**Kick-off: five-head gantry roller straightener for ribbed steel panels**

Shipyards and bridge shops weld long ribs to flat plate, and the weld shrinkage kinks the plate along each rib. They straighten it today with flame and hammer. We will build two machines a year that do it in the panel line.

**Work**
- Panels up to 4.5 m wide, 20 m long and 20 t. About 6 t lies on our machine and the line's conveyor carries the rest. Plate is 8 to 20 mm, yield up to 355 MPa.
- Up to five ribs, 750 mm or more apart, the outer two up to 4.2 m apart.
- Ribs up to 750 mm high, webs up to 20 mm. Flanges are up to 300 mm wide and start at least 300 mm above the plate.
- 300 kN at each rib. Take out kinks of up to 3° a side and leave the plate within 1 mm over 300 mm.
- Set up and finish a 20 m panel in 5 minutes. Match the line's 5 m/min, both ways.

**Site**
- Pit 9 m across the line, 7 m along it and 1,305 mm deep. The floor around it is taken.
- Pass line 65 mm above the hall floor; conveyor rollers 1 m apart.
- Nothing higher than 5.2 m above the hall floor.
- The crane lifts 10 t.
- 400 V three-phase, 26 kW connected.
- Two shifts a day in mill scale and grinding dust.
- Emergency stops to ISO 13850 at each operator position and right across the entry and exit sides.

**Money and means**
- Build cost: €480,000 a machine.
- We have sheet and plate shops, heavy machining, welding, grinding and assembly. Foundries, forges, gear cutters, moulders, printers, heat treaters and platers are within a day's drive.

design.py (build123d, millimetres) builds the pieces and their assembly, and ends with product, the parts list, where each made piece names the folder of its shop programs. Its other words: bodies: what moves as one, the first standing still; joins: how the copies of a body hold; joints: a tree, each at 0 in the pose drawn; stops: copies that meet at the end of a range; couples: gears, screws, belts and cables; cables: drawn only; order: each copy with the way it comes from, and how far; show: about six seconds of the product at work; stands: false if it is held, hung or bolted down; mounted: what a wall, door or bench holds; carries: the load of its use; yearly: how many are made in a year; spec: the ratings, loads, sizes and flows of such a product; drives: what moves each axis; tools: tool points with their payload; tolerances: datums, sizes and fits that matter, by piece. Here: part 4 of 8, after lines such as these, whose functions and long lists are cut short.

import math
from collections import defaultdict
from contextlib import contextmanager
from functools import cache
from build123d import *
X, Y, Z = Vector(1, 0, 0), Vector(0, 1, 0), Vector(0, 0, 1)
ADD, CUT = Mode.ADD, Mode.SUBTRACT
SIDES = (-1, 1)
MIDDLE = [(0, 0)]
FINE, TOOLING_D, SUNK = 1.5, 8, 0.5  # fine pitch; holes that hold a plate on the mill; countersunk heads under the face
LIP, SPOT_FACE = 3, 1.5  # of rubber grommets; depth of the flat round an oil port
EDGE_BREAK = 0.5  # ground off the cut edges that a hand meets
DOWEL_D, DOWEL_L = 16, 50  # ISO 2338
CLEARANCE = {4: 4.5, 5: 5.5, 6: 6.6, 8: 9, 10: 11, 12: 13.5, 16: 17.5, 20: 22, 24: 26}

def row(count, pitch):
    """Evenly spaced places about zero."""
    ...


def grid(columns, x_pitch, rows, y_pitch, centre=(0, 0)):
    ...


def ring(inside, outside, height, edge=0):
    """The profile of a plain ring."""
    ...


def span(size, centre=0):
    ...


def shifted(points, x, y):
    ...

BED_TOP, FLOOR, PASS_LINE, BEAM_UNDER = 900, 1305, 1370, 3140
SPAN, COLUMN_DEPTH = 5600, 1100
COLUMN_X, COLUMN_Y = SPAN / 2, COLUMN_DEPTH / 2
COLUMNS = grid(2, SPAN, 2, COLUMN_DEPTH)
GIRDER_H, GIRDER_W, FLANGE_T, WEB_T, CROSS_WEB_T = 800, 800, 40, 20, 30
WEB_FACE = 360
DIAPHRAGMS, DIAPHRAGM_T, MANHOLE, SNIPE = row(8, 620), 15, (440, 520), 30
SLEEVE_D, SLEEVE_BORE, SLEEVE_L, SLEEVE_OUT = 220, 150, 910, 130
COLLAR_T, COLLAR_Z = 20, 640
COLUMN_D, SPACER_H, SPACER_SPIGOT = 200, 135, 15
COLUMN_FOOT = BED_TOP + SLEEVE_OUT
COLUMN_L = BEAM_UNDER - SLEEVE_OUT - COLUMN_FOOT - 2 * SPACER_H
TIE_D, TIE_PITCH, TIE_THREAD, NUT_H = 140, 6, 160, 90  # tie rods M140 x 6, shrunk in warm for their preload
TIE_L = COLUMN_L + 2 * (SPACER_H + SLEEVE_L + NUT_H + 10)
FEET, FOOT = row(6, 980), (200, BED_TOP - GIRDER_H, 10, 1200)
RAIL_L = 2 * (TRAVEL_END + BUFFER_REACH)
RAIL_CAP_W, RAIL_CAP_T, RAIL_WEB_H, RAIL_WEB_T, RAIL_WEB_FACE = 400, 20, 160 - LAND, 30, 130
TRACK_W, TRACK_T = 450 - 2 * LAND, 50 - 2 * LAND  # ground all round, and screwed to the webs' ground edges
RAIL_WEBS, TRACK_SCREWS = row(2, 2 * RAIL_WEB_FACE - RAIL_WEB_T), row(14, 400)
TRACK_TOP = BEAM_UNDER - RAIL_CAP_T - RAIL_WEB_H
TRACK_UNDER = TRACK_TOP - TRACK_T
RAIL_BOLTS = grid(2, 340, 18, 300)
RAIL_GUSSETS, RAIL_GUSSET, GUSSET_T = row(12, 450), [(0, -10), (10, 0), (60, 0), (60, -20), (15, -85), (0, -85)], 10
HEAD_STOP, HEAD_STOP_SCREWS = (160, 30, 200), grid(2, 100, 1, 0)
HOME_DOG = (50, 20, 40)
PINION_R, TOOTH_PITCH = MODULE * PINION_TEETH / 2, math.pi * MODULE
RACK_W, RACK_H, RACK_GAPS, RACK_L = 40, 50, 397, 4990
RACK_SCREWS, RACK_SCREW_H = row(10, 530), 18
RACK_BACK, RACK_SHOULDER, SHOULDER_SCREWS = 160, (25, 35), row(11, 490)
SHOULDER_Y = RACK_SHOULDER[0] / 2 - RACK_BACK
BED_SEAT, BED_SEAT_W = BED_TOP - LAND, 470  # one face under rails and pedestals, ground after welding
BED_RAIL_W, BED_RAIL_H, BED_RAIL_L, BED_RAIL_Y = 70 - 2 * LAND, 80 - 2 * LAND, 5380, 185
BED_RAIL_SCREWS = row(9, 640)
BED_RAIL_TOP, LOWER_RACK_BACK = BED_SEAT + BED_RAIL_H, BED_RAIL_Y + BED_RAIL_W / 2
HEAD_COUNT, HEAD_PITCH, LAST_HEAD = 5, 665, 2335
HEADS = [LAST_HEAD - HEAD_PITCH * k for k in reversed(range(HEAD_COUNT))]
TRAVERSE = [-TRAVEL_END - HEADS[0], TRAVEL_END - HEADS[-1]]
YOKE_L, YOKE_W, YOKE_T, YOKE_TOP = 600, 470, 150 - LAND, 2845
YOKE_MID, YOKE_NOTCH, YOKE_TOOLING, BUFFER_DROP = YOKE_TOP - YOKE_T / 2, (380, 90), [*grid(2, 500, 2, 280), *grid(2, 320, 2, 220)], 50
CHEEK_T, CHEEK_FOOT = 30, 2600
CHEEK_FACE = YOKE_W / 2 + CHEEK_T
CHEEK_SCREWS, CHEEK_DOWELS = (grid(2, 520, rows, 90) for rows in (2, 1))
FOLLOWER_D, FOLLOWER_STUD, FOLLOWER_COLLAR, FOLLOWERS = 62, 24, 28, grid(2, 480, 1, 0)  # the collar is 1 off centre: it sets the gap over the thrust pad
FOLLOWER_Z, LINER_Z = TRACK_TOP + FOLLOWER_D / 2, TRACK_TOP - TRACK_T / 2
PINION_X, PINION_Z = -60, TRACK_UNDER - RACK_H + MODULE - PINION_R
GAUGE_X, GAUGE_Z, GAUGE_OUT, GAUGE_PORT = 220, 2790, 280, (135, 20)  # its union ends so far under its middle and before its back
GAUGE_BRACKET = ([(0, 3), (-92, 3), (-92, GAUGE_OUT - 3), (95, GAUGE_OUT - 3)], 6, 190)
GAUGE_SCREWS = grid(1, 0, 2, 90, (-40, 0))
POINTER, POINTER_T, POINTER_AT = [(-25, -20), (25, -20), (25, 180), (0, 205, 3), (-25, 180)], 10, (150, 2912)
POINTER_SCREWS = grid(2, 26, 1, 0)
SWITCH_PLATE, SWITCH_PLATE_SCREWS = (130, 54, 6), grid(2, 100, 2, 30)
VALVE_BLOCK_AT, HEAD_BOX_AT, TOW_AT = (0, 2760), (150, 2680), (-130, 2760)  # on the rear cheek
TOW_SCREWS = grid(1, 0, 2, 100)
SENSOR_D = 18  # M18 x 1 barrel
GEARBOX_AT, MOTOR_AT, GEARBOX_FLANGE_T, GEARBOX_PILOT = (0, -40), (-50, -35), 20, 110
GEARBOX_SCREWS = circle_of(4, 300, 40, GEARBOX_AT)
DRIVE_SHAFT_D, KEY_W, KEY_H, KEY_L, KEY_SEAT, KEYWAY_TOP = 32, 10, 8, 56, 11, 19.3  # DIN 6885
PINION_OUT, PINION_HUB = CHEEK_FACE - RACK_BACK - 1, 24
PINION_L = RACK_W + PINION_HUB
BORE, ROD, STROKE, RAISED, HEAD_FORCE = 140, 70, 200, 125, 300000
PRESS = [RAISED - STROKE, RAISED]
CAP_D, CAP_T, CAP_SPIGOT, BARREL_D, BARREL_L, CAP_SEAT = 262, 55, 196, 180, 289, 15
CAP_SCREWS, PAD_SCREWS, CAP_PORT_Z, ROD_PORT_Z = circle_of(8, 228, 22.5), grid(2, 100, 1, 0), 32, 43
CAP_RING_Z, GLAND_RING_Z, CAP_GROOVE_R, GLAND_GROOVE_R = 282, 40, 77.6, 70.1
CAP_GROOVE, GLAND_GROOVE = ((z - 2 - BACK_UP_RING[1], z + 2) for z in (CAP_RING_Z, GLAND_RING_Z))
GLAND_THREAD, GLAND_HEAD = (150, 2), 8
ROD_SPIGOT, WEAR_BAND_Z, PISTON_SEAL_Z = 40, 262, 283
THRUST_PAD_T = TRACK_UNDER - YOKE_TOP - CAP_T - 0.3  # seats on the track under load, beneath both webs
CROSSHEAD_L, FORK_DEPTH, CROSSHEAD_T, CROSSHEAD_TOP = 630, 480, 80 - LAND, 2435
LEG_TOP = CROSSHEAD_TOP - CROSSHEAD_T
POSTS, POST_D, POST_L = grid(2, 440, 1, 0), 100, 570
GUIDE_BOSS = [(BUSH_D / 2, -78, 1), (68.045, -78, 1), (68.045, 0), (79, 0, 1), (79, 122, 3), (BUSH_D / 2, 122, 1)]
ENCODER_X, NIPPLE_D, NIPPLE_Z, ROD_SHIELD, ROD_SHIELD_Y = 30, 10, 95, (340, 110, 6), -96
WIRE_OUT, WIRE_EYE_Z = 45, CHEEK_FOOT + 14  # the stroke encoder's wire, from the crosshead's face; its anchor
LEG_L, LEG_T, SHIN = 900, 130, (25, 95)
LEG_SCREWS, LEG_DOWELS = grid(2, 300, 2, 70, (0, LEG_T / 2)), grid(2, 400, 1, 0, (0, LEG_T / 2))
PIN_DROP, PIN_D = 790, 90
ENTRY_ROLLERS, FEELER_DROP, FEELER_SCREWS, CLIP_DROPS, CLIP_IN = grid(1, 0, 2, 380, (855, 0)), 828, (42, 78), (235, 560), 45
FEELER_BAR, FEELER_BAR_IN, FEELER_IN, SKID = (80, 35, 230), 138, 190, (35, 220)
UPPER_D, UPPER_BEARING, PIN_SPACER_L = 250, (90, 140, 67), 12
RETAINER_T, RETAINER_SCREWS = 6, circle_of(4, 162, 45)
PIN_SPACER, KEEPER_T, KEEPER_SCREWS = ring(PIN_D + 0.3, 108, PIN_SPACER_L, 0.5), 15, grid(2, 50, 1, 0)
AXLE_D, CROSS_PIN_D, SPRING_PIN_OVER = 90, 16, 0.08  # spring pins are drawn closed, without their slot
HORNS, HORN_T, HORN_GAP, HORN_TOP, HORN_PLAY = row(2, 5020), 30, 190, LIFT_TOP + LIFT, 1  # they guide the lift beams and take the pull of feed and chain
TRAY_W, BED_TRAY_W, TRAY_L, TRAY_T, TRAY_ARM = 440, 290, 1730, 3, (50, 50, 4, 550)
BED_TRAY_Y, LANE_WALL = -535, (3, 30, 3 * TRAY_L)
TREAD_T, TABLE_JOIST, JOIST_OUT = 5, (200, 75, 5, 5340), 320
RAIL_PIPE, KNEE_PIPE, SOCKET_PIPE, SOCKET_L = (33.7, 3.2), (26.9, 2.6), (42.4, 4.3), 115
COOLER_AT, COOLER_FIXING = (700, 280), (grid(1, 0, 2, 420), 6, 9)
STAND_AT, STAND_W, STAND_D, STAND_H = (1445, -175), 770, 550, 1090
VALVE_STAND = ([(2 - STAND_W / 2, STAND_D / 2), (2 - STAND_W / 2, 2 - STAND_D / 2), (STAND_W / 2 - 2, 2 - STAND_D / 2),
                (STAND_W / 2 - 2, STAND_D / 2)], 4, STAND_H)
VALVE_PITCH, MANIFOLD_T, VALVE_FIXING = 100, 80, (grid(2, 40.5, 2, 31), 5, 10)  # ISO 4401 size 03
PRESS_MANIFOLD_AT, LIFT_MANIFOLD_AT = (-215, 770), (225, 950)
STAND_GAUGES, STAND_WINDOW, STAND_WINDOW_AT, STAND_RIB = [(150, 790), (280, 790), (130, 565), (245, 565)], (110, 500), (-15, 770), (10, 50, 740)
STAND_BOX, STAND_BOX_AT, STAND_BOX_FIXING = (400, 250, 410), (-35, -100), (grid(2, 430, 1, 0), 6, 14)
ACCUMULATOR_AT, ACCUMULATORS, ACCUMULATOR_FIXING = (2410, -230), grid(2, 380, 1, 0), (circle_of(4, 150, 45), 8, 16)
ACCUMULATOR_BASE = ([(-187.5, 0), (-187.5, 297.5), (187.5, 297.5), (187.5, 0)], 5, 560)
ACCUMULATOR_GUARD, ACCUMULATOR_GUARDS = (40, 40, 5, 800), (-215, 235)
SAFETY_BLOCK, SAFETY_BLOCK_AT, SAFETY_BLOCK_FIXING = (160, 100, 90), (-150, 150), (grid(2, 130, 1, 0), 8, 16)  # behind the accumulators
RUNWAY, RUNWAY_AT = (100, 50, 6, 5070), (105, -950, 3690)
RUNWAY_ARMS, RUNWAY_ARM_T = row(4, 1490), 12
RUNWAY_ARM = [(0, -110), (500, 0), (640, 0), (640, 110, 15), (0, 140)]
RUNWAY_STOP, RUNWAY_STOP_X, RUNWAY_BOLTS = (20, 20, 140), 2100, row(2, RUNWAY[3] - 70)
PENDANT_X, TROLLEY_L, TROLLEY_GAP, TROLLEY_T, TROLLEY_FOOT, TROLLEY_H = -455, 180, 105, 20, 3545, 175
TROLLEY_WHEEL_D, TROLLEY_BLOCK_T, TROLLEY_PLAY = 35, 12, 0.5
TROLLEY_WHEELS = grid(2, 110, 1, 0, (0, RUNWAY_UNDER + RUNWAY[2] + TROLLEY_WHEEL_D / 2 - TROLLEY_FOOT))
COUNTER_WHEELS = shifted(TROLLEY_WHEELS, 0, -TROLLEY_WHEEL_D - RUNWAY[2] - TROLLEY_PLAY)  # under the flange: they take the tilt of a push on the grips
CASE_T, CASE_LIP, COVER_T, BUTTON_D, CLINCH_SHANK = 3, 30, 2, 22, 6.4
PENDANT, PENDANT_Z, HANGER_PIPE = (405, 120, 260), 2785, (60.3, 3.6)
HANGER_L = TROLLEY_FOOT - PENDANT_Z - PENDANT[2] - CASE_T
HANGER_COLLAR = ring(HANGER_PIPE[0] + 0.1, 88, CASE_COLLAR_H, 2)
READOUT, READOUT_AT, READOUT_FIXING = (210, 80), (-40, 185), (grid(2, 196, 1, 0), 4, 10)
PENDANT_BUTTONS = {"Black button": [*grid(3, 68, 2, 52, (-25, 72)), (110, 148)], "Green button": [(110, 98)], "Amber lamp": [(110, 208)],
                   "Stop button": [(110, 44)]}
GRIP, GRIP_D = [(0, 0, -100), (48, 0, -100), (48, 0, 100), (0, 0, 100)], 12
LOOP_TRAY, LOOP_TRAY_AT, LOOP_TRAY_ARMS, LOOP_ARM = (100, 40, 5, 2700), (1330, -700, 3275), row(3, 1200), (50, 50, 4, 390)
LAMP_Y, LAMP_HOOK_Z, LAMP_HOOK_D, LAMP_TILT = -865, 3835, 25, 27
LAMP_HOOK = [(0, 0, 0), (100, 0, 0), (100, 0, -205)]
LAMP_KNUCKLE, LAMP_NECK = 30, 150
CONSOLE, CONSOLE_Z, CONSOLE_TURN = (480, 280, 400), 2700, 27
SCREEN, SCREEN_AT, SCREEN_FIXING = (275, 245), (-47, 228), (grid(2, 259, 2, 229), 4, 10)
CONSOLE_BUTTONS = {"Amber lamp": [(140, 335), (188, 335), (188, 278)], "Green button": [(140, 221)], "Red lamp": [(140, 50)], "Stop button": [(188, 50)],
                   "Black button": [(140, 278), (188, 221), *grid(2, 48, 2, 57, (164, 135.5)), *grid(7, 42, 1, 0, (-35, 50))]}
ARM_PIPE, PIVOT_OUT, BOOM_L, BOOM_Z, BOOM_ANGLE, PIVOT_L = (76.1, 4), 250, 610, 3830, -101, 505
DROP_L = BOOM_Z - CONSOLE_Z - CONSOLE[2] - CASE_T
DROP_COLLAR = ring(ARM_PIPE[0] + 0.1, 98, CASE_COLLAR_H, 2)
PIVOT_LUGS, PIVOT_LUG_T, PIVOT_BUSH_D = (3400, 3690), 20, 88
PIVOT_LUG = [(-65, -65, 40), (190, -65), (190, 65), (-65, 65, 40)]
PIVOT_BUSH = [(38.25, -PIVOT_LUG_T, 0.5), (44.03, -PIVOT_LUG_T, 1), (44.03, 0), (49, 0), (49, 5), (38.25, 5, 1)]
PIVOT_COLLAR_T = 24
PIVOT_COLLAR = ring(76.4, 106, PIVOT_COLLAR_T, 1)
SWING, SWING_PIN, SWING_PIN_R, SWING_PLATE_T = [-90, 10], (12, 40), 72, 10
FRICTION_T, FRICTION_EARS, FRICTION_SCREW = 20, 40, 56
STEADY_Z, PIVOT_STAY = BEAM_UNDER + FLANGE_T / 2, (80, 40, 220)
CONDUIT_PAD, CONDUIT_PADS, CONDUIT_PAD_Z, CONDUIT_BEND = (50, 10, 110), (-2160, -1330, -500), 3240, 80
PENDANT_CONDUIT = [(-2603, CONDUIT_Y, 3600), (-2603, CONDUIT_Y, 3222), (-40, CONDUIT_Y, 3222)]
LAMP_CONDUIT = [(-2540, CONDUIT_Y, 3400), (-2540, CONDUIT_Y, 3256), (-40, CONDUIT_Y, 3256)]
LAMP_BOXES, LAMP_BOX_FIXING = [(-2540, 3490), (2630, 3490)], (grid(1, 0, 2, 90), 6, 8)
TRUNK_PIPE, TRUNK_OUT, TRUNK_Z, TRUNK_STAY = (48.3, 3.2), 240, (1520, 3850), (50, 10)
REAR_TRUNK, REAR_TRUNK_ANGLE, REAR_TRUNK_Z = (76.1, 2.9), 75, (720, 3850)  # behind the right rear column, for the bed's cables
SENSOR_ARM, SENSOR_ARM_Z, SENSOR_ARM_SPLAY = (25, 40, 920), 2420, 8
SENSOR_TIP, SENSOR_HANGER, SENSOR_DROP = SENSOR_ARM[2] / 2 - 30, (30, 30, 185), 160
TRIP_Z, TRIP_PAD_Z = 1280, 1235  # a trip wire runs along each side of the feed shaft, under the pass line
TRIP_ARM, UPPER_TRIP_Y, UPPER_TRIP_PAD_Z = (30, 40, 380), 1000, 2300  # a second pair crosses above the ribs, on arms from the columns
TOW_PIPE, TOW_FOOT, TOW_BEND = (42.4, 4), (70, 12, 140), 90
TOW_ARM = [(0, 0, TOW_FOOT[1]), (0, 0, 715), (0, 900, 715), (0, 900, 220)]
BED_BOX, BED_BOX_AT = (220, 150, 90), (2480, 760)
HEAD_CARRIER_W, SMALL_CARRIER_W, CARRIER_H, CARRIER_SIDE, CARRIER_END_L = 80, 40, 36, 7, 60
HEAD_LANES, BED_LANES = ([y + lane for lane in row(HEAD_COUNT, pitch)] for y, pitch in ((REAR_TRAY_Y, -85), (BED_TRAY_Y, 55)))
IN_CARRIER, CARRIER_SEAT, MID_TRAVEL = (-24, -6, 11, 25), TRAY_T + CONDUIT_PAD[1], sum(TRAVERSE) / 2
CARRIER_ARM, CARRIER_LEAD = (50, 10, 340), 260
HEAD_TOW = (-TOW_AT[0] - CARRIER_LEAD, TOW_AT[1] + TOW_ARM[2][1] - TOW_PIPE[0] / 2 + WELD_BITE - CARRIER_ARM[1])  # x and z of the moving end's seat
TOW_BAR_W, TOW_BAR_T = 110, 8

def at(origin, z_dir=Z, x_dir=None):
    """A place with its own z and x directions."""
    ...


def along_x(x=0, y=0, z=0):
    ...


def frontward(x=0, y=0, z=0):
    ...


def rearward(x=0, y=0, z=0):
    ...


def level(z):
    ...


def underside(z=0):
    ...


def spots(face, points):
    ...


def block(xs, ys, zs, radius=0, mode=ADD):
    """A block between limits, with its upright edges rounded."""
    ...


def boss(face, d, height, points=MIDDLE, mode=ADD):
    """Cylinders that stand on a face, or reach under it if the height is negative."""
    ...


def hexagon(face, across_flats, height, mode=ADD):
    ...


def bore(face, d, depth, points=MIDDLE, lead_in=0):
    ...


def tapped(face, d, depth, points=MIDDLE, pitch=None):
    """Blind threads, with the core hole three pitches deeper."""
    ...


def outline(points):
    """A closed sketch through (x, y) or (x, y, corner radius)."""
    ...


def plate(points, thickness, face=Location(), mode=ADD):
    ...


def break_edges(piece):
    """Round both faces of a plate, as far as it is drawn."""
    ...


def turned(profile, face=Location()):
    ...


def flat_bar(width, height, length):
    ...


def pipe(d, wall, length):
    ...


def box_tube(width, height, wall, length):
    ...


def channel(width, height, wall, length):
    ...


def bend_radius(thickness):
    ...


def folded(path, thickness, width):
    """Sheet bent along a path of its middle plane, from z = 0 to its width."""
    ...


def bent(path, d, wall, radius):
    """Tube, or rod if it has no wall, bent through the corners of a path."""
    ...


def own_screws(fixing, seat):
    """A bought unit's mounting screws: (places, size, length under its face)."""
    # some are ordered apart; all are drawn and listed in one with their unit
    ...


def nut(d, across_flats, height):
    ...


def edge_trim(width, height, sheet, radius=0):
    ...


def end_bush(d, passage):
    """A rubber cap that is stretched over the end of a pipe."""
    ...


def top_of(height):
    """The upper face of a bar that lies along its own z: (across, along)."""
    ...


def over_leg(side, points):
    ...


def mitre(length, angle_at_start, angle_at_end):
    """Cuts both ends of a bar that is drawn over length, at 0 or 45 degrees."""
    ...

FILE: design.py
@cache
def make_oil_cooler():
    with BuildPart() as piece:
        block(span(40), span(445), (0, 4), 6)
        block(span(105), span(390), (0, 70), 20)
        boss(level(70), 30, 30, grid(2, 50, 2, 320))
        own_screws(COOLER_FIXING, 4)
    return piece.part


def manifold_fixing(stations):
    return grid(2, 90, 2, stations * VALVE_PITCH - 30), 8, 16


def valve_screws(stations):
    return [p for y in row(stations, VALVE_PITCH) for p in shifted(VALVE_FIXING[0], 0, y)]


def manifold(stations):
    block(span(120), span(stations * VALVE_PITCH), (0, MANIFOLD_T))
    bore(level(MANIFOLD_T), 5, 14, valve_screws(stations))
    boss(along_x(60), 26, 25, [(y + port, 45) for y in row(stations, VALVE_PITCH) for port in row(2, 40)])
    own_screws(manifold_fixing(stations), MANIFOLD_T)


@cache
def make_valve_stand():
    with BuildPart() as piece:
        face, thickness = frontward(y=-STAND_D / 2), VALVE_STAND[1]
        folded(*VALVE_STAND)
        chamfer(piece.edges().filter_by(Axis.Z).group_by(Axis.Y)[-1], EDGE_BREAK)
        bore(face, CLEARANCE[8], thickness, shifted(manifold_fixing(HEAD_COUNT)[0], *PRESS_MANIFOLD_AT) + shifted(manifold_fixing(2)[0], *LIFT_MANIFOLD_AT))
        bore(face, 12.5, thickness, STAND_GAUGES)
        block(span(STAND_WINDOW[0], STAND_WINDOW_AT[0]), span(20, -STAND_D / 2), span(STAND_WINDOW[1], STAND_WINDOW_AT[1]), mode=CUT)
        for x, z in (PRESS_MANIFOLD_AT, LIFT_MANIFOLD_AT):  # for the rear ports
            block(span(60, x), span(20, -STAND_D / 2), span(150, z), mode=CUT)
    return piece.part


@cache
def make_stand_grommet():
    with BuildPart() as piece:
        edge_trim(*STAND_WINDOW, VALVE_STAND[1])
    return piece.part

@cache
def make_stand_top():
    with BuildPart() as piece:
        block(span(STAND_W), span(STAND_D), (0, TREAD_T), 9)
        break_edges(piece)
        bore(level(TREAD_T), CLEARANCE[6], TREAD_T, shifted(STAND_BOX_FIXING[0], *STAND_BOX_AT))
        bore(level(TREAD_T), 80, TREAD_T, [STAND_BOX_AT])
    return piece.part


@cache
def make_stand_rib():
    with BuildPart() as piece:
        flat_bar(*STAND_RIB)
    return piece.part


@cache
def make_press_manifold():
    with BuildPart() as piece:
        manifold(HEAD_COUNT)
    return piece.part


@cache
def make_lift_manifold():
    with BuildPart() as piece:
        manifold(2)
    return piece.part


@cache
def make_control_valve():
    with BuildPart() as piece:
        block(span(66), span(48), (0, 95), 3)
        boss(along_x(-95, 0, 68), 44, 190)
        boss(level(95), 30, 25)
        boss(level(120), 58, 18)
        own_screws(VALVE_FIXING, 95)
    return piece.part


@cache
def make_valve_terminal_box():
    with BuildPart() as piece:
        width, depth, height = STAND_BOX
        block(span(width + 60), span(60), (0, 4), 6)
        block(span(width), span(depth), (0, height), 6)
        bore(frontward(0, -depth / 2, height - 75), 52, 40, grid(2, 150, 1, 0))
        with Locations(*[(-width / 2, 0, z) for z in (130, 200, 270)]):
            Box(16, 170, 30)  # louvres
        own_screws(STAND_BOX_FIXING, 4)
    return piece.part


@cache
def make_accumulator_base():
    with BuildPart() as piece:
        path, thickness, length = ACCUMULATOR_BASE
        face = at((0, path[1][1] + thickness / 2, length / 2), Y, Z)
        folded(*ACCUMULATOR_BASE)
        bore(face, 70, thickness, ACCUMULATORS)
        rear = at((path[2][0] + thickness / 2, SAFETY_BLOCK_AT[1], length / 2 + SAFETY_BLOCK_AT[0]), X, Z)
        bore(rear, CLEARANCE[8], thickness, SAFETY_BLOCK_FIXING[0])
        bore(face, CLEARANCE[8], thickness, [hole for place in ACCUMULATORS for hole in shifted(ACCUMULATOR_FIXING[0], *place)])
    return piece.part


@cache
def make_accumulator_guard():
    with BuildPart() as piece:
        channel(*ACCUMULATOR_GUARD)
    return piece.part


@cache
def make_accumulator():
    with BuildPart() as piece:
        revolve(Plane.XZ * outline([(0, 60), (150, 60, 120), (150, 790, 120), (0, 790)]), Axis.Z)
        boss(level(0), 180, 16)
        boss(level(0), 100, 70)
        boss(level(785), 50, 45)
        own_screws(ACCUMULATOR_FIXING, 16)
    return piece.part


@cache
def make_safety_block():
    with BuildPart() as piece:
        width, height, depth = SAFETY_BLOCK
        block(span(width), span(height), (0, depth), 3)
        boss(level(depth), 40, 60, [(-25, 0)])
        hexagon(Pos(25, 0, depth), 32, 50)
        own_screws(SAFETY_BLOCK_FIXING, depth)
    return piece.part


# ---------------------------------------------------------------- pendant, console, lamps and conduits


@cache
def make_runway_channel():
    with BuildPart() as piece:
        channel(*RUNWAY)
        bore(frontward(), CLEARANCE[12], RUNWAY[2], [(0, x) for x in RUNWAY_BOLTS])
    return piece.part


@cache
def make_runway_arm():
    with BuildPart() as piece:
        plate(RUNWAY_ARM, RUNWAY_ARM_T)
    return piece.part


@cache
def make_runway_stop():
    with BuildPart() as piece:
        flat_bar(*RUNWAY_STOP)
    return piece.part


@cache
def make_trolley_cheek():
    with BuildPart() as piece:
        half = TROLLEY_L / 2
        plate([(-half, 0, 40), (half, 0, 40), (half, TROLLEY_H, 15), (-half, TROLLEY_H, 15)], TROLLEY_T)
        bore(level(TROLLEY_T), 16, TROLLEY_T, TROLLEY_WHEELS + COUNTER_WHEELS)
    return piece.part


@cache
def make_trolley_block():
    with BuildPart() as piece:
        block(span(100), span(TROLLEY_GAP), (0, TROLLEY_BLOCK_T))
    return piece.part


@cache
def make_trolley_wheel():
    with BuildPart() as piece:
        # ring and stud drawn as one
        turned([(0, -19.5), (TROLLEY_WHEEL_D / 2, -19.5, 1), (TROLLEY_WHEEL_D / 2, -0.8, 1), (12, -0.8), (12, 0), (8, 0), (8, 32.5, 1), (0, 32.5)])
    return piece.part


@cache
def make_wheel_nut():
    with BuildPart() as piece:
        nut(16, 24, 8)
    return piece.part


@cache
def make_pendant_hanger():
    with BuildPart() as piece:
        pipe(*HANGER_PIPE, HANGER_L)
        bore(rearward(0, HANGER_PIPE[0] / 2, HANGER_L / 2 - 45), 25, 20)  # cable inlet
    return piece.part


@cache
def make_hanger_collar():
    with BuildPart() as piece:
        turned(HANGER_COLLAR)
    return piece.part


@cache
def make_drop_collar():
    with BuildPart() as piece:
        turned(DROP_COLLAR)
    return piece.part


@cache
def make_pendant_tow_bar():
    with BuildPart() as piece:
        lane = LOOP_TRAY_AT[1] - RUNWAY_AT[1]
        block(span(TOW_BAR_W), (TROLLEY_GAP / 2 - 10, lane + SMALL_CARRIER_W / 2), (0, TOW_BAR_T), 6)
        bore(level(TOW_BAR_T), 6, TOW_BAR_T, [(x, lane) for _, x in LAMP_BOX_FIXING[0]])
    return piece.part


def case_fold(size):
    """Front, sides and rear lips of a control case, for folded()."""
    x, y = (size[0] - CASE_T) / 2, (size[1] - CASE_T) / 2
    return [(CASE_LIP - x, y), (-x, y), (-x, -y), (x, -y), (x, y), (x - CASE_LIP, y)], CASE_T, size[2]


def cover_screws(size):
    return grid(2, size[0] - 40, 2, size[2] - 60)


def case_shell(size, buttons, display, display_at, fixing):
    front = frontward(y=-size[1] / 2)
    folded(*case_fold(size))
    bore(front, BUTTON_D + 0.3, CASE_T, [place for places in buttons.values() for place in places])  # IEC 60947-5-1
    block(span(display[0] - 34, display_at[0]), span(10, -size[1] / 2), span(display[1] - 34, display_at[1]), mode=CUT)
    bore(front, CLEARANCE[4], CASE_T, shifted(fixing[0], *display_at))
    bore(rearward(0, size[1] / 2, size[2] / 2), CLINCH_SHANK, CASE_T, cover_screws(size))


def case_end(size):
    block(span(size[0]), span(size[1]), (0, CASE_T), bend_radius(CASE_T) + CASE_T)


def case_cover(size):
    block(span(size[0] - 16), span(size[2]), (0, COVER_T), 4)
    bore(level(COVER_T), 6.5, COVER_T, cover_screws(size))


def display(size, fixing, depth):
    block(span(size[0]), span(size[1]), (0, 6), 4)
    block(span(size[0] - 44), span(size[1] - 30), (4, 6), mode=CUT)
    block(span(size[0] - 36), span(size[1] - 36), (-depth, 0))
    own_screws(fixing, 6)


@cache
def make_pendant_shell():
    with BuildPart() as piece:
        case_shell(PENDANT, PENDANT_BUTTONS, READOUT, READOUT_AT, READOUT_FIXING)
    return piece.part


@cache
def make_pendant_top():
    with BuildPart() as piece:
        case_end(PENDANT)
        bore(level(CASE_T), 45, CASE_T)
    return piece.part


@cache
def make_pendant_bottom():
    with BuildPart() as piece:
        case_end(PENDANT)
    return piece.part


@cache
def make_pendant_cover():
    with BuildPart() as piece:
        case_cover(PENDANT)
    return piece.part


@cache
def make_pendant_grip():
    with BuildPart() as piece:
        bent(GRIP, GRIP_D, 0, 2 * GRIP_D)
    return piece.part


@cache
def make_force_readout():
    with BuildPart() as piece:
        display(READOUT, READOUT_FIXING, 40)
    return piece.part


@cache
def make_console_shell():
    with BuildPart() as piece:
        case_shell(CONSOLE, CONSOLE_BUTTONS, SCREEN, SCREEN_AT, SCREEN_FIXING)
    return piece.part


@cache
def make_console_top():
    with BuildPart() as piece:
        case_end(CONSOLE)
        bore(level(CASE_T), 60, CASE_T)
    return piece.part


@cache
def make_console_bottom():
    with BuildPart() as piece:
        case_end(CONSOLE)
    return piece.part


@cache
def make_console_cover():
    with BuildPart() as piece:
        case_cover(CONSOLE)
    return piece.part


@cache
def make_touch_screen():
    with BuildPart() as piece:
        display(SCREEN, SCREEN_FIXING, 55)
    return piece.part


@cache
def make_button():
    with BuildPart() as piece:
        turned([(0, -35), (10, -35), (10, -12), (BUTTON_D / 2, -12), (BUTTON_D / 2, 0), (15, 0), (15, 9), (12, 9), (12, 14, 1), (0, 14)])
    return piece.part


@cache
def make_stop_button():
    with BuildPart() as piece:
        turned([(0, -35), (10, -35), (10, -12), (BUTTON_D / 2, -12), (BUTTON_D / 2, 0), (15, 0), (15, 18), (21, 18), (21, 32, 5), (0, 32)])
    return piece.part


@cache
def make_button_nut():
    with BuildPart() as piece:
        nut(BUTTON_D, 27, 8)
    return piece.part


@cache
def make_clinch_nut():
    with BuildPart() as piece:
        turned([(2.5, -0.9), (CLINCH_SHANK / 2, -0.9), (CLINCH_SHANK / 2, 0), (4.35, 0), (4.35, 2), (2.5, 2)])
    return piece.part


@cache
def make_pivot_lug():
    with BuildPart() as piece:
        face = level(PIVOT_LUG_T)
        plate(PIVOT_LUG, PIVOT_LUG_T)
        bore(face, SLEEVE_D, PIVOT_LUG_T, [(PIVOT_OUT, 0)])
        bore(face, PIVOT_BUSH_D, PIVOT_LUG_T, lead_in=1)
        bore(face, SWING_PIN[0], PIVOT_LUG_T, [(SWING_PIN_R, 0)])
    return piece.part


@cache
def make_pivot_bush():
    with BuildPart() as piece:
        turned(PIVOT_BUSH)
    return piece.part


@cache
def make_pivot_collar():
    with BuildPart() as piece:
        turned(PIVOT_COLLAR)
        boss(along_x(z=PIVOT_COLLAR_T / 2), 8, 60, mode=CUT)
    return piece.part


@cache
def make_swing_pin():
    with BuildPart() as piece:
        turned(ring(SWING_PIN[0] - 5, SWING_PIN[0] + SPRING_PIN_OVER, SWING_PIN[1], 0.5))
    return piece.part


@cache
def make_friction_collar():
    with BuildPart() as piece:
        boss(level(0), 100, FRICTION_T)
        block((0, SWING_PIN_R + 18), span(36), (0, FRICTION_T), 12)
        block(span(FRICTION_EARS), (0, FRICTION_SCREW + 12), (0, FRICTION_T), 3)
        bore(level(FRICTION_T), ARM_PIPE[0], FRICTION_T)
        bore(level(FRICTION_T), SWING_PIN[0], FRICTION_T, [(SWING_PIN_R, 0)])
        bore(along_x(FRICTION_EARS / 2, FRICTION_SCREW, FRICTION_T / 2), CLEARANCE[6], FRICTION_EARS)
        block(span(3), (0, 100), (0, FRICTION_T), mode=CUT)
    return piece.part


@cache
def make_swing_plate():
    with BuildPart() as piece:
        first, last = -SWING[1], -SWING[0]
        with BuildSketch():
            Circle(SWING_PIN_R + 20)
            SlotArc(CenterArc((0, 0), SWING_PIN_R, first, last - first, mode=Mode.PRIVATE), SWING_PIN[0] + 0.3, mode=CUT)
            Circle(ARM_PIPE[0] / 2 + 0.05, mode=CUT)
        extrude(amount=SWING_PLATE_T)
    return piece.part


@cache
def make_arm_pivot():
    with BuildPart() as piece:
        pipe(*ARM_PIPE, PIVOT_L + 100)
        mitre(PIVOT_L, 0, -45)
    return piece.part


@cache
def make_arm_boom():
    with BuildPart() as piece:
        pipe(*ARM_PIPE, BOOM_L + 100)
        mitre(BOOM_L, 45, -45)
    return piece.part


@cache
def make_arm_drop():
    with BuildPart() as piece:
        pipe(*ARM_PIPE, DROP_L + 100)
        mitre(DROP_L, 0, 45)
    return piece.part


@cache
def make_flange_outrigger():
    with BuildPart() as piece:
        flat_bar(*PIVOT_STAY)
    return piece.part


@cache
def make_lamp_hook():
    with BuildPart() as piece:
        bent(LAMP_HOOK, LAMP_HOOK_D, 0, 2 * LAMP_HOOK_D)
        tapped(at(LAMP_HOOK[-1], -Z), 12, 24)
    return piece.part


def lamp_axis():
    return level(-LAMP_KNUCKLE) * Rot(0, 180 + LAMP_TILT, 0)


@cache
def make_lamp_holder():
    with BuildPart() as piece:
        boss(level(0), 12, 18)
        boss(level(0), 30, -LAMP_KNUCKLE)
        boss(frontward(0, 25, -LAMP_KNUCKLE), 44, 50)
        turned([(0, 0), (20, 0), (36, 25), (36, LAMP_NECK - 25), (48, LAMP_NECK), (20, LAMP_NECK), (20, LAMP_NECK - 45), (0, LAMP_NECK - 45)], lamp_axis())
    return piece.part


@cache
def make_lamp_bulb():
    with BuildPart() as piece:
        revolve(Plane.XZ * outline([(0, -45), (20, -45), (20, 0), (42, 0), (98, 75, 22), (62, 160, 70), (0, 168)]), Axis.Z)
    return piece.part


@cache
def make_conduit_pad():
    with BuildPart() as piece:
        flat_bar(*CONDUIT_PAD)
        bore(top_of(CONDUIT_PAD[1]), 6, CONDUIT_PAD[1], LAMP_BOX_FIXING[0])
    return piece.part


@cache
def make_pendant_conduit():
    with BuildPart() as piece:
        bent(PENDANT_CONDUIT, *KNEE_PIPE, CONDUIT_BEND)
    return piece.part


@cache
def make_lamp_conduit():
    with BuildPart() as piece:
        bent(LAMP_CONDUIT, *KNEE_PIPE, CONDUIT_BEND)
    return piece.part


@cache
def make_conduit_clamp():
    with BuildPart() as piece:
        d = KNEE_PIPE[0]
        heights = [path[-1][2] - CONDUIT_PAD_Z for path in (PENDANT_CONDUIT, LAMP_CONDUIT)]
        block(span(25), span(106), (0, 2), 4)
        for grown, mode in ((2, ADD), (0, CUT)):
            low, high, crown = heights[0] - d / 2 - grown, heights[1] + d / 2 + grown, d / 2 + grown
            plate([(low, 0), (high, 0), (high, d + grown, crown), (low, d + grown, crown)], 25, along_x(-12.5), mode)
        own_screws(LAMP_BOX_FIXING, 2)
    return piece.part


@cache
def make_conduit_grommet():
    with BuildPart() as piece:
        end_bush(KNEE_PIPE[0], 16)
    return piece.part


@cache
def make_trunk_grommet():
    with BuildPart() as piece:
        end_bush(TRUNK_PIPE[0], 40)
    return piece.part


@cache
def make_pivot_grommet():
    with BuildPart() as piece:
        end_bush(ARM_PIPE[0], 20)
    return piece.part


@cache
def make_lamp_outlet():
    with BuildPart() as piece:
        block(span(24), span(106), (0, 3), 4)
        block(span(66), span(74), (0, 55), 6)
        own_screws(LAMP_BOX_FIXING, 3)
    return piece.part


@cache
def make_trunk_pipe():
    with BuildPart() as piece:
        pipe(*TRUNK_PIPE, TRUNK_Z[1] - TRUNK_Z[0])
    return piece.part


def trunk_stay(d):
    width, thickness = TRUNK_STAY
    block((0, TRUNK_OUT - 10), span(width), (0, thickness))
    bore(level(thickness), SLEEVE_D, thickness)
    bore(level(thickness), d, thickness, [(TRUNK_OUT, 0)])


@cache
def make_trunk_stay():
    with BuildPart() as piece:
        trunk_stay(TRUNK_PIPE[0])
    return piece.part


@cache
def make_rear_trunk_stay():
    with BuildPart() as piece:
        trunk_stay(REAR_TRUNK[0])
    return piece.part


@cache
def make_rear_trunk():
    with BuildPart() as piece:
        pipe(*REAR_TRUNK, REAR_TRUNK_Z[1] - REAR_TRUNK_Z[0])
    return piece.part


@cache
def make_rear_trunk_grommet():
    with BuildPart() as piece:
        end_bush(REAR_TRUNK[0], 68)
    return piece.part


@cache
def make_sensor_arm():
    with BuildPart() as piece:
        flat_bar(*SENSOR_ARM)
        bore(top_of(SENSOR_ARM[1]), CLEARANCE[10], SENSOR_ARM[1], [(0, SENSOR_TIP)])
    return piece.part


@cache
def make_sensor_hanger():
    with BuildPart() as piece:
        width, _, length = SENSOR_HANGER
        flat_bar(*SENSOR_HANGER)
        tapped(level(length / 2), 10, 24)
        bore(along_x(width / 2, 0, length / 2 - SENSOR_DROP), SENSOR_D, width)
    return piece.part


@cache
def make_height_sensor():
    with BuildPart() as piece:
        boss(level(0), SENSOR_D, -40)
        hexagon(level(0), 24, 4)
        boss(level(4), 14, 16)
    return piece.part


@cache
def make_trip_arm():
    with BuildPart() as piece:
        flat_bar(*TRIP_ARM)
    return piece.part


@cache
def make_trip_switch():
    with BuildPart() as piece:
        block(span(24), span(106), (0, 3), 4)
        block(span(66), span(74), (0, 70), 6)
        block(span(30), (30, TRIP_Z - TRIP_PAD_Z + 12), (25, 70), 3)
        boss(Pos(0, TRIP_Z - TRIP_PAD_Z, 70), 14, 40)
        own_screws(LAMP_BOX_FIXING, 3)
    return piece.part


@cache
def make_stop_station():
    with BuildPart() as piece:
        block(span(24), span(106), (0, 3), 4)
        block(span(70), span(70), (0, 55), 6)
        turned([(0, 55), (15, 55), (15, 73), (21, 73), (21, 87, 5), (0, 87)])
        own_screws(LAMP_BOX_FIXING, 3)
    return piece.part


@cache
def make_tow_foot():
    with BuildPart() as piece:
        flat_bar(*TOW_FOOT)
        bore(top_of(TOW_FOOT[1]), CLEARANCE[12], TOW_FOOT[1], TOW_SCREWS)
    return piece.part


@cache
def make_tow_arm():
    with BuildPart() as piece:
        bent(TOW_ARM, *TOW_PIPE, TOW_BEND)
    return piece.part


@cache
def make_carrier_arm():
    with BuildPart() as piece:
        width, thickness, length = CARRIER_ARM
        flat_bar(*CARRIER_ARM)
        bore(top_of(thickness), 6, thickness, shifted(LAMP_BOX_FIXING[0], 0, CARRIER_LEAD - (length - width) / 2))
    return piece.part


def carrier_end(width):
    """An energy chain's end bracket; the chain runs along y."""
    block(span(width), span(110), (0, 3), 4)
    block(span(width), span(CARRIER_END_L), (0, CARRIER_H))
    block(span(width - 2 * CARRIER_SIDE), span(CARRIER_END_L), (5, CARRIER_H - 5), mode=CUT)
    own_screws(LAMP_BOX_FIXING, 3)


@cache
def make_head_carrier_end():
    with BuildPart() as piece:
        carrier_end(HEAD_CARRIER_W)
    return piece.part


@cache
def make_small_carrier_end():
    with BuildPart() as piece:
        carrier_end(SMALL_CARRIER_W)
    return piece.part


@cache
def make_loop_arm():
    with BuildPart() as piece:
        box_tube(*LOOP_ARM)
    return piece.part


@cache
def make_loop_tray():
    with BuildPart() as piece:
        channel(*LOOP_TRAY)
    return piece.part


@cache
def make_bed_junction_box():
    with BuildPart() as piece:
        block(span(BED_BOX[0]), span(BED_BOX[1]), (0, BED_BOX[2]), 8)
        own_screws(LAMP_BOX_FIXING, BED_BOX[2])
    return piece.part


# ---------------------------------------------------------------- places, bodies, joins and order of assembly

PLACES, BODIES, STANDARD = defaultdict(list), defaultdict(list, frame=[]), {}
JOINS, JOINTS, STOPS, COUPLES, DRIVES, ORDER, MOUNTED = [], [], [], [], [], [], []
FASTENERS = {"Cap screw": "ISO4762", "Hex bolt": "ISO4017", "Countersunk screw": "ISO10642", "Set screw": "ISO4026"}
stations, benches = [(Location(), "frame")], [ORDER]


@contextmanager
def station(place=Location(), body=None):
    """What follows is placed from here, and belongs to this body."""
    stations.append((stations[-1][0] * place, body or stations[-1][1]))
    yield
    stations.pop()


def point(*p):
    return [round(v, 3) for v in (stations[-1][0] * Pos(*p)).position]


def heading(way):
    return [round(v, 6) for v in (stations[-1][0] * Pos(way)).position - stations[-1][0].position]


def lay(name, place, body=None):
    PLACES[name].append(stations[-1][0] * place)
    copy = f"{name}-{len(PLACES[name])}"
    BODIES[body or stations[-1][1]].append(copy)
    return copy


def step(copies, *moves, **words):
    """One step of assembly; the moves lead from the place outward."""
    if len(moves) == 1:
        words.update({"from": heading(moves[0].normalized()), "travel": round(moves[0].length, 1)})
    elif moves:
        words["path"] = [heading(move) for move in moves]
    benches[-1].append({"put": list(copies), **words})


def join(kind, copies, others):
    JOINS.extend([a, b, kind] for a in copies for b in others)


def put(name, places, *moves, weld=(), press=()):
    copies = [lay(name, place) for place in (places if isinstance(places, list) else [places])]
    step(copies, *moves)
    join("weld", copies, weld)
    join("press", copies, press)
    return copies


def mount(name, face, points=MIDDLE, travel=150):
    """Puts copies on a face, square to it."""
    return put(name, spots(face, points), Plane(face).z_dir * travel)


def back_nuts(name, face, points, sheet, *then):
    """Nuts behind a sheet, for what is mounted on its face."""
    return put(name, [spot * underside(-sheet) for spot in spots(face, points)], Plane(face).z_dir * -36, *then)


def fasten(kind, d, length, face, points=MIDDLE, *then, travel=None):
    """Screws in tapped holes go in with medium-strength thread locker."""
    name = f"{kind} M{d}x{length}"
    STANDARD[name] = {"bought": f"{FASTENERS[kind]} M{d}x{length}", "finish": "blackened steel"}
    seat = face * level(-SUNK * (kind == "Countersunk screw"))
    return put(name, spots(seat, points), Plane(face).z_dir * (travel or length + 10), *then)


def dowel(face, points, seat):
    put("Dowel", spots(face * level(-DOWEL_L / 2), points), Plane(face).z_dir * DOWEL_L, press=seat)


def stick(name, face, points, sheet):
    join("glue", mount(name, face, points, 40), sheet)


@contextmanager
def bench(name, *moves):
    """What follows is built aside, and then brought in as one."""
    benches.append([])
    yield
    steps = benches.pop()
    benches[-1].append({"group": name, "steps": steps})
    step([f"@{name}"], *moves)


def joint(name, kind, moves, origin, axis, **words):
    JOINTS.append({"name": name, "type": kind, "on": stations[-1][1], "moves": moves, "at": point(*origin), "axis": heading(axis), **words})


def stop(name, value, *between):
    STOPS.append({"joint": name, "at": value, "between": list(between)})


def drive(name, by, rated, peak, speed):
    DRIVES.append({"joint": name, "by": list(by), "rated": rated, "peak": peak, "speed": speed, "brake": True})


def corner(x, y, z, thickness):
    """A plate round a column, with its own x and y pointing outward."""
    out_x, out_y = math.copysign(1, x), math.copysign(1, y)
    return at((x, y, z + thickness * (out_x != out_y)), Z * (out_x * out_y), X * out_x)


def weld_girder(sole_name, diaphragms):
    """The box girder, from the face that looks toward the work."""
    sole = put(sole_name, along_x(z=FLANGE_T / 2))
    frames = put("Diaphragm", [along_x(x - DIAPHRAGM_T / 2, 0, GIRDER_H / 2) for x in diaphragms], Z * 100, weld=sole)
    webs = [put("Girder web", along_x(0, side * (WEB_FACE - WEB_T / 2), GIRDER_H / 2), Y * side * 200, weld=sole + frames)[0] for side in SIDES]
    ends = [put("Cross web", along_x(side * COLUMN_X - CROSS_WEB_T / 2, 0, GIRDER_H / 2), X * side * 100, weld=sole + webs)[0] for side in SIDES]
    flange = put("Girder flange", along_x(z=GIRDER_H - FLANGE_T / 2), Z * 100, weld=webs + ends)
    ears, sleeves = [], []
    for x, y in COLUMNS:
        outward = Y * math.copysign(400, y)
        ears += put("Girder ear", corner(x, y, 0, FLANGE_T), outward, weld=sole)
        collar = put("Sleeve collar", corner(x, y, COLLAR_Z, COLLAR_T), outward, weld=[webs[y > 0]])
        sleeves += put("Column sleeve", Pos(x, y, SLEEVE_L / 2 - SLEEVE_OUT), Z * 1000, weld=[ears[-1], *collar, ends[x > 0]])
    return {"sole": sole, "flange": flange, "webs": webs, "ends": ends, "ears": ears, "sleeves": sleeves}


def weld_head_rail():
    """Cap, webs and gussets are welded, straightened and ground; the track is screwed on after."""
    webs = put("Rail web", [along_x(0, y, TRACK_TOP + RAIL_WEB_H / 2) for y in RAIL_WEBS])
    put("Rail cap", along_x(z=BEAM_UNDER - RAIL_CAP_T / 2), Z * 100, weld=webs)
    for side, web in zip(SIDES, webs):
        places = [at((x - side * GUSSET_T / 2, side * RAIL_WEB_FACE, BEAM_UNDER - RAIL_CAP_T), X * side, Y * side) for x in RAIL_GUSSETS]
        put("Rail gusset", places, Y * side * 200, weld=[web])
    put("Home dog", [along_x(x, -RAIL_WEB_FACE - HOME_DOG[0] / 2, FOLLOWER_Z) for x in HEADS], -Y * 200, weld=webs[:1])
    put("Head track", along_x(z=TRACK_TOP - TRACK_T / 2), -Z * 100)
    fasten("Countersunk screw", 12, 70, underside(TRACK_UNDER), [(x, y) for y in RAIL_WEBS for x in TRACK_SCREWS])
    put("Rack shoulder", along_x(0, SHOULDER_Y, TRACK_UNDER - RACK_SHOULDER[1] / 2), -Z * 100)
    fasten("Cap screw", 10, 60, underside(TRACK_UNDER - RACK_SHOULDER[1]), [(x, -SHOULDER_Y) for x in SHOULDER_SCREWS])
    put("Rack", at((0, -RACK_BACK - RACK_W / 2, TRACK_UNDER - RACK_H / 2), -X, Y), -Y * 200)
    fasten("Cap screw", 10, 60, frontward(0, -RACK_BACK - RACK_W, TRACK_UNDER - RACK_SCREW_H), [(x, 0) for x in RACK_SCREWS])


def lay_bed():
    with bench("bed"):
        with station(underside(BED_TOP)):
            bed = weld_girder("Bed top", DIAPHRAGMS + HORNS)
        MOUNTED.extend(put("Bed foot", [frontward(x, 0, FOOT[1] / 2) for x in FEET], -Z * 100, weld=bed["flange"]))
        weld_bed_brackets(bed)
    put("Bed rail", [along_x(0, side * BED_RAIL_Y, BED_SEAT + BED_RAIL_H / 2) for side in SIDES], Z * 200)
    fasten("Countersunk screw", 12, 100, level(BED_RAIL_TOP), [(x, side * BED_RAIL_Y) for side in SIDES for x in BED_RAIL_SCREWS])
    put("Rack", along_x(0, -LOWER_RACK_BACK - RACK_W / 2, BED_RAIL_TOP - RACK_H / 2), Z * 200)
    fasten("Cap screw", 10, 60, frontward(0, -LOWER_RACK_BACK - RACK_W, BED_RAIL_TOP - RACK_H + RACK_SCREW_H), [(x, 0) for x in RACK_SCREWS])


def raise_portal():
    nut_z = COLUMN_FOOT - SLEEVE_L - NUT_H
    mount("Column spacer", level(COLUMN_FOOT), COLUMNS, 500)
    mount("Column", level(COLUMN_FOOT + SPACER_H + COLUMN_L / 2), COLUMNS, 500)
    mount("Column spacer", level(COLUMN_FOOT + SPACER_H + COLUMN_L), COLUMNS)
    with bench("beam", Z * 600):
        with station(level(BEAM_UNDER)):
            beam = weld_girder("Beam sole", DIAPHRAGMS)
        weld_beam_brackets(beam)
        with bench("head rail", -Z * 300):
            weld_head_rail()
        for side in SIDES:
            fasten("Hex bolt", 20, 50, underside(BEAM_UNDER - RAIL_CAP_T), [(x, -y) for y, x in RAIL_BOLTS if y * side > 0], Y * side * 1000)
    for side in SIDES:
        put("Tie nut", [Pos(x, side * COLUMN_Y, nut_z) for x in row(2, SPAN)], Y * side * 600)
    mount("Tie rod", level(nut_z - 10), COLUMNS, TIE_L)
    mount("Tie nut", level(BEAM_UNDER - SLEEVE_OUT + SLEEVE_L), COLUMNS)
    return beam


def fit_head_stops():
    for side in SIDES:
        put("Head stop", at((side * (RAIL_L + HEAD_STOP[1]) / 2, 0, TRACK_TOP - HEAD_STOP[2] / 2), Z, Y), X * side * 300)
        fasten("Cap screw", 16, 55, at((side * (RAIL_L / 2 + HEAD_STOP[1]), 0, TRACK_TOP - TRACK_T / 2), X * side), HEAD_STOP_SCREWS)


def traverse(name, n, body, origin):
    # the range is that of all five together; alone, each runs only up to its neighbours' buffers
    aside = {f"{name} {k}": TRAVERSE[k > n] for k, _ in NUMBERED if k != n}
    joint(f"{name} {n}", "slide", body, origin, X, range=TRAVERSE, after=aside)


def fit_buffers(name, n, z, end_stop):
    for k, (side, outermost) in enumerate(zip(SIDES, (1, HEAD_COUNT))):
        buffer = mount("Buffer", at((side * YOKE_L / 2, 0, z), X * side))
        if n == outermost:
            stop(f"{name} {n}", TRAVERSE[k], *buffer, f"{end_stop}-{k + 1}")


def fit_traverse_drive(name, body, face, x, rack, toward_rack):
    """Gear motor, key and pinion, meshed with a rack that lies above (1) or below (-1)."""
    turn = face * Rot(0, 0, 90 + toward_rack * math.degrees((x + PINION_X) % TOOTH_PITCH / PINION_R))
    rotor = f"{body} pinion"
    with bench(f"{body} drive", *([-Y * 600] if toward_rack > 0 else [-Y * 150])), station(turn):
        motor = [lay("Traverse gear motor", turn.inverse() * face), lay("Traverse output", Location(), rotor)]
        step(motor)
        with station(body=rotor):
            put("Pinion key", level(PINION_L / 2 - PINION_OUT), X * 60)
            pinion = put("Pinion", level(-PINION_OUT), -Z * 100)
            fasten("Set screw", 8, 12, along_x(KEY_SEAT + KEY_H + 12, 0, PINION_L - PINION_HUB / 2 - PINION_OUT))
    fasten("Cap screw", 12, 45, face * level(GEARBOX_FLANGE_T), GEARBOX_SCREWS, travel=500)
    joint(rotor, "hinge", rotor, face.position, -Y)
    COUPLES.append({"follows": rotor, "drive": name, "ratio": toward_rack * math.degrees(1 / PINION_R), "between": [*pinion, rack]})
    drive(name, motor, 4500, 6700, 66)


def build_cylinder(fork):
    """From the cap's seat on the yoke."""
    mouth, rod_end = CAP_SEAT - BARREL_L, CROSSHEAD_TOP - YOKE_TOP
    cap = put("Cylinder cap", Location())
    with station(level(mouth)), bench(f"{fork} barrel", -Z * 100):
        barrel = put("Cylinder barrel", Location())
        put("Cap back-up ring", level(CAP_GROOVE[0]), Z * 30)
        put("Cap O-ring", level(CAP_RING_Z), Z * 30)
    with station(level(rod_end), fork), bench(f"{fork} plunger", -Z * 300):
        plunger = put("Plunger", Location())
        put("Wear band", level(WEAR_BAND_Z + 0.1), Z * 60)
        put("Piston seal", level(PISTON_SEAL_Z + 0.1), Z * 60)
    with station(level(mouth - GLAND_HEAD)), bench(f"{fork} gland", -Z * 250):
        gland = put("Cylinder gland", Location())
        put("Rod seal", level(16), Z * 60)
        put("Rod wiper", level(3), -Z * 30)
        put("Gland back-up ring", level(GLAND_GROOVE[0]), Z * 30)
        put("Gland O-ring", level(GLAND_RING_Z), Z * 30)
    return cap[0], barrel[0], gland[0], plunger[0]

def build_leg(side, roller):
    """From the top of the leg's outer face: x down, z inward."""
    leg = put("Fork leg", Location())
    dowel(at((0, 0, 0), -X, -Y), LEG_DOWELS, leg)
    with station(Pos(PIN_DROP, 0, SHIN[1])):
        with bench(f"{roller} on its pin", Z * 200):
            tyre = lay("Upper roller", Location(), roller)
            step([tyre])
            rings = [lay("Upper bearing inner", level(PIN_SPACER_L)), lay("Upper bearing outer", level(PIN_SPACER_L), roller)]
            step(rings, -Z * 100)
            join("press", rings[1:], [tyre])
            with station(underside(PIN_SPACER_L), roller):
                put("Bearing retainer", Location(), Z * 40)
                fasten("Countersunk screw", 6, 16, level(RETAINER_T), RETAINER_SCREWS)
            put("Roller pin", Location(), Z * 200)
            put("Pin spacer", Location(), -Z * 100)
        put("Keeper plate", underside(SHIN[0] - SHIN[1]), -Z * 60)
        fasten("Cap screw", 12, 45, underside(SHIN[0] - SHIN[1] - KEEPER_T), KEEPER_SCREWS)
        joint(roller, "hinge", roller, (0, 0, 45), Z * -side)
    mount("Entry roller", level(SHIN[1]), ENTRY_ROLLERS)
    front = Y * side
    width, height, _ = FEELER_BAR
    with bench(f"{roller} feeler bar", front * 100):
        bar = put("Feeler bar", at((FEELER_DROP, side * (FORK_DEPTH + width) / 2, FEELER_BAR_IN), -Z, -front))
        put("Feeler skid", Pos(FEELER_DROP + (height + SKID[0]) / 2, side * (FORK_DEPTH / 2 + width - SKID[0] / 2), FEELER_BAR_IN), X * 50, weld=bar)
    fasten("Cap screw", 10, 100, at((0, side * (FORK_DEPTH / 2 + width), 0), front), [(FEELER_DROP, -side * inward) for inward in FEELER_SCREWS])
    seat = at((FEELER_DROP - height / 2, side * ((FORK_DEPTH + width) / 2 - 15), FEELER_IN), -X, -Y)
    mount("Rib feeler", seat)
    mount("Feeler plug", seat * Pos(0, -60, 40))
    put("Cable clip", [at((drop, side * FORK_DEPTH / 2, CLIP_IN), front, Z) for drop in CLIP_DROPS], front * 50)
    return leg


def build_fork(n):
    crosshead = put("Crosshead", level(LEG_TOP))
    put("Rod shield", frontward(0, ROD_SHIELD_Y, CROSSHEAD_TOP), Z * 100, weld=crosshead)
    for x, y in POSTS:
        guide = put("Guide boss", Pos(x, y, CROSSHEAD_TOP), Z * 150, press=crosshead)
        put("Guide bush", Pos(x, y, CROSSHEAD_TOP + GUIDE_BOSS[0][1]), Z * 250, press=guide)
        mount("Grease nipple", frontward(x, y - GUIDE_BOSS[-2][0], CROSSHEAD_TOP + NIPPLE_Z))
    for side, hand in zip(SIDES, ("left", "right")):
        with bench(f"{hand} leg {n}", -Z * 100), station(at((side * CROSSHEAD_L / 2, 0, LEG_TOP), X * -side, -Z)):
            build_leg(side, f"{hand} roller {n}")
        fasten("Cap screw", 20, 110, level(CROSSHEAD_TOP), over_leg(side, LEG_SCREWS))
    mount("Stroke encoder", frontward(ENCODER_X, -FORK_DEPTH / 2, CROSSHEAD_TOP - CROSSHEAD_T / 2))


def build_head(n, x):
    carriage, fork = f"carriage {n}", f"fork {n}"
    front, rear = frontward(y=-CHEEK_FACE), rearward(y=CHEEK_FACE)
    traverse("traverse", n, carriage, (x, 0, TRACK_TOP))
    with station(Pos(x, 0, 0), carriage):
        with bench(f"head {n}", -X * (x + COLUMN_X + 800)):
            yoke = put("Yoke", level(YOKE_TOP - YOKE_T))
            put("Guide post", spots(level(YOKE_TOP), POSTS), -Z * 200, press=yoke)
            for post in POSTS:
                with station(Pos(*post, YOKE_TOP)):
                    put("Keeper plate", Location(), Z * 50)
                    fasten("Cap screw", 12, 45, level(KEEPER_T), KEEPER_SCREWS)
            for side in SIDES:
                dowel(at((0, side * YOKE_W / 2, YOKE_MID), Y * side), CHEEK_DOWELS, yoke)
            with bench(f"cylinder {n}", Z * 500), station(level(YOKE_TOP)):
                cap, barrel, gland, plunger = build_cylinder(fork)
            fasten("Cap screw", 16, 65, level(YOKE_TOP + CAP_T - 17), CAP_SCREWS)
            put("Thrust pad", level(YOKE_TOP + CAP_T), Z * 50)
            fasten("Countersunk screw", 8, 20, level(YOKE_TOP + CAP_T + THRUST_PAD_T), PAD_SCREWS)
            mount("Barrel adaptor", rearward(0, BARREL_D / 2 - SPOT_FACE, YOKE_TOP + CAP_SEAT - BARREL_L + ROD_PORT_Z))
            with station(body=fork):
                with bench(fork, -Z * 350):
                    build_fork(n)
                fasten("Cap screw", 20, 90, underside(LEG_TOP))
            for name, face in (("Front cheek", front), ("Rear cheek", rear)):
                with station(face * level(-CHEEK_T)):
                    with bench(f"{name.lower()} {n}", Z * 100):
                        put(name, Pos(0, CHEEK_FOOT))
                        put("Guide liner", spots(Pos(0, LINER_Z), FOLLOWERS), -Z * 80)
                        mount("Thin nut M20", Pos(0, LINER_Z, CHEEK_T), FOLLOWERS)
                        put("Track roller", spots(Pos(0, FOLLOWER_Z), FOLLOWERS), -Z * 80)
                        mount("Roller nut", Pos(0, FOLLOWER_Z, CHEEK_T), FOLLOWERS)
                    fasten("Cap screw", 16, 55, Pos(0, YOKE_MID, CHEEK_T), CHEEK_SCREWS)
            mount("Cap adaptor", rearward(0, CAP_D / 2 - SPOT_FACE, YOKE_TOP + CAP_PORT_Z), travel=200)
            fit_buffers("traverse", n, YOKE_TOP - BUFFER_DROP, "Head stop")
            mount("Counterbalance valve", rear * Pos(*VALVE_BLOCK_AT))
            mount("Head junction box", rear * Pos(*HEAD_BOX_AT))
        fit_traverse_drive(f"traverse {n}", carriage, front * Pos(PINION_X, PINION_Z), x, "Rack-2", 1)
        mount("Switch plate", front * Pos(0, FOLLOWER_Z))
        fasten("Cap screw", 6, 20, front * Pos(0, FOLLOWER_Z, SWITCH_PLATE[2]), SWITCH_PLATE_SCREWS)
        mount("Proximity switch", front * Pos(0, FOLLOWER_Z))
        mount("Pointer", front * Pos(*POINTER_AT))
        fasten("Cap screw", 6, 20, front * Pos(*POINTER_AT, POINTER_T), POINTER_SCREWS)
        put("Gauge bracket", at((GAUGE_X, -CHEEK_FACE, GAUGE_Z + GAUGE_BRACKET[2] / 2), -Z, X), -Y * 500)
        fasten("Cap screw", 8, 25, front * Pos(GAUGE_X, GAUGE_Z, GAUGE_BRACKET[1]), GAUGE_SCREWS, -Y * GAUGE_OUT)
        mount("Head gauge", front * Pos(GAUGE_X, GAUGE_Z, GAUGE_OUT))
        back_nuts("Thin nut M20", front * Pos(GAUGE_X, GAUGE_Z, GAUGE_OUT), MIDDLE, GAUGE_BRACKET[1], -Z * 200)
        mount("Wire eye", front * Pos(ENCODER_X, WIRE_EYE_Z))
        fit_tow_arm(n, rear * Pos(*TOW_AT))
        mount("Head carrier end", at((HEAD_TOW[0], HEAD_LANES[n - 1], HEAD_TOW[1]), -Z, Y))
        joint(f"press {n}", "slide", fork, (0, 0, CROSSHEAD_TOP), Z, range=PRESS)
    stop(f"press {n}", PRESS[0], plunger, gland)
    stop(f"press {n}", PRESS[1], plunger, cap)
    drive(f"press {n}", (barrel, plunger), HEAD_FORCE, 320000, 20)  # its reducing module is set to 21 MPa


def anchor_carrier(name, x, y, floor, tray):
    """The fixed end of an energy chain, on a pad in its tray."""
    put("Conduit pad", along_x(x, y, floor + CONDUIT_PAD[1] / 2), Z * 100, weld=tray)
    mount(name, at((x, y, floor + CONDUIT_PAD[1]), Z, Y), travel=100)


def weld_tray(name, web, lanes, z, arms, others, carrier, tow_x):
    """Three lengths of tray on arms that stand out from a web, with a lane for each energy chain."""
    side, middle, trays = math.copysign(1, lanes[0]), sum(lanes) / len(lanes), []
    reach = side * (WEB_FACE + TRAY_ARM[3] / 2)
    bearers = [*zip(arms, put("Tray arm", [frontward(x, reach, z - TRAY_ARM[1] / 2) for x in arms], Y * side * 200, weld=[web])), *others]
    for x in row(3, TRAY_L):
        trays += put(name, along_x(x - TRAY_L / 2, middle, z), Z * 100, weld=[copy for arm, copy in bearers if abs(arm - x) <= TRAY_L / 2])
    put("Lane wall", [along_x(0, (a + b) / 2, z + TRAY_T + LANE_WALL[1] / 2) for a, b in zip(lanes, lanes[1:])], Z * 100, weld=trays)
    for x, y in zip(HEADS, lanes):
        x += tow_x + MID_TRAVEL
        anchor_carrier(carrier, x, y, z + TRAY_T, [trays[round(x / TRAY_L) + 1]])
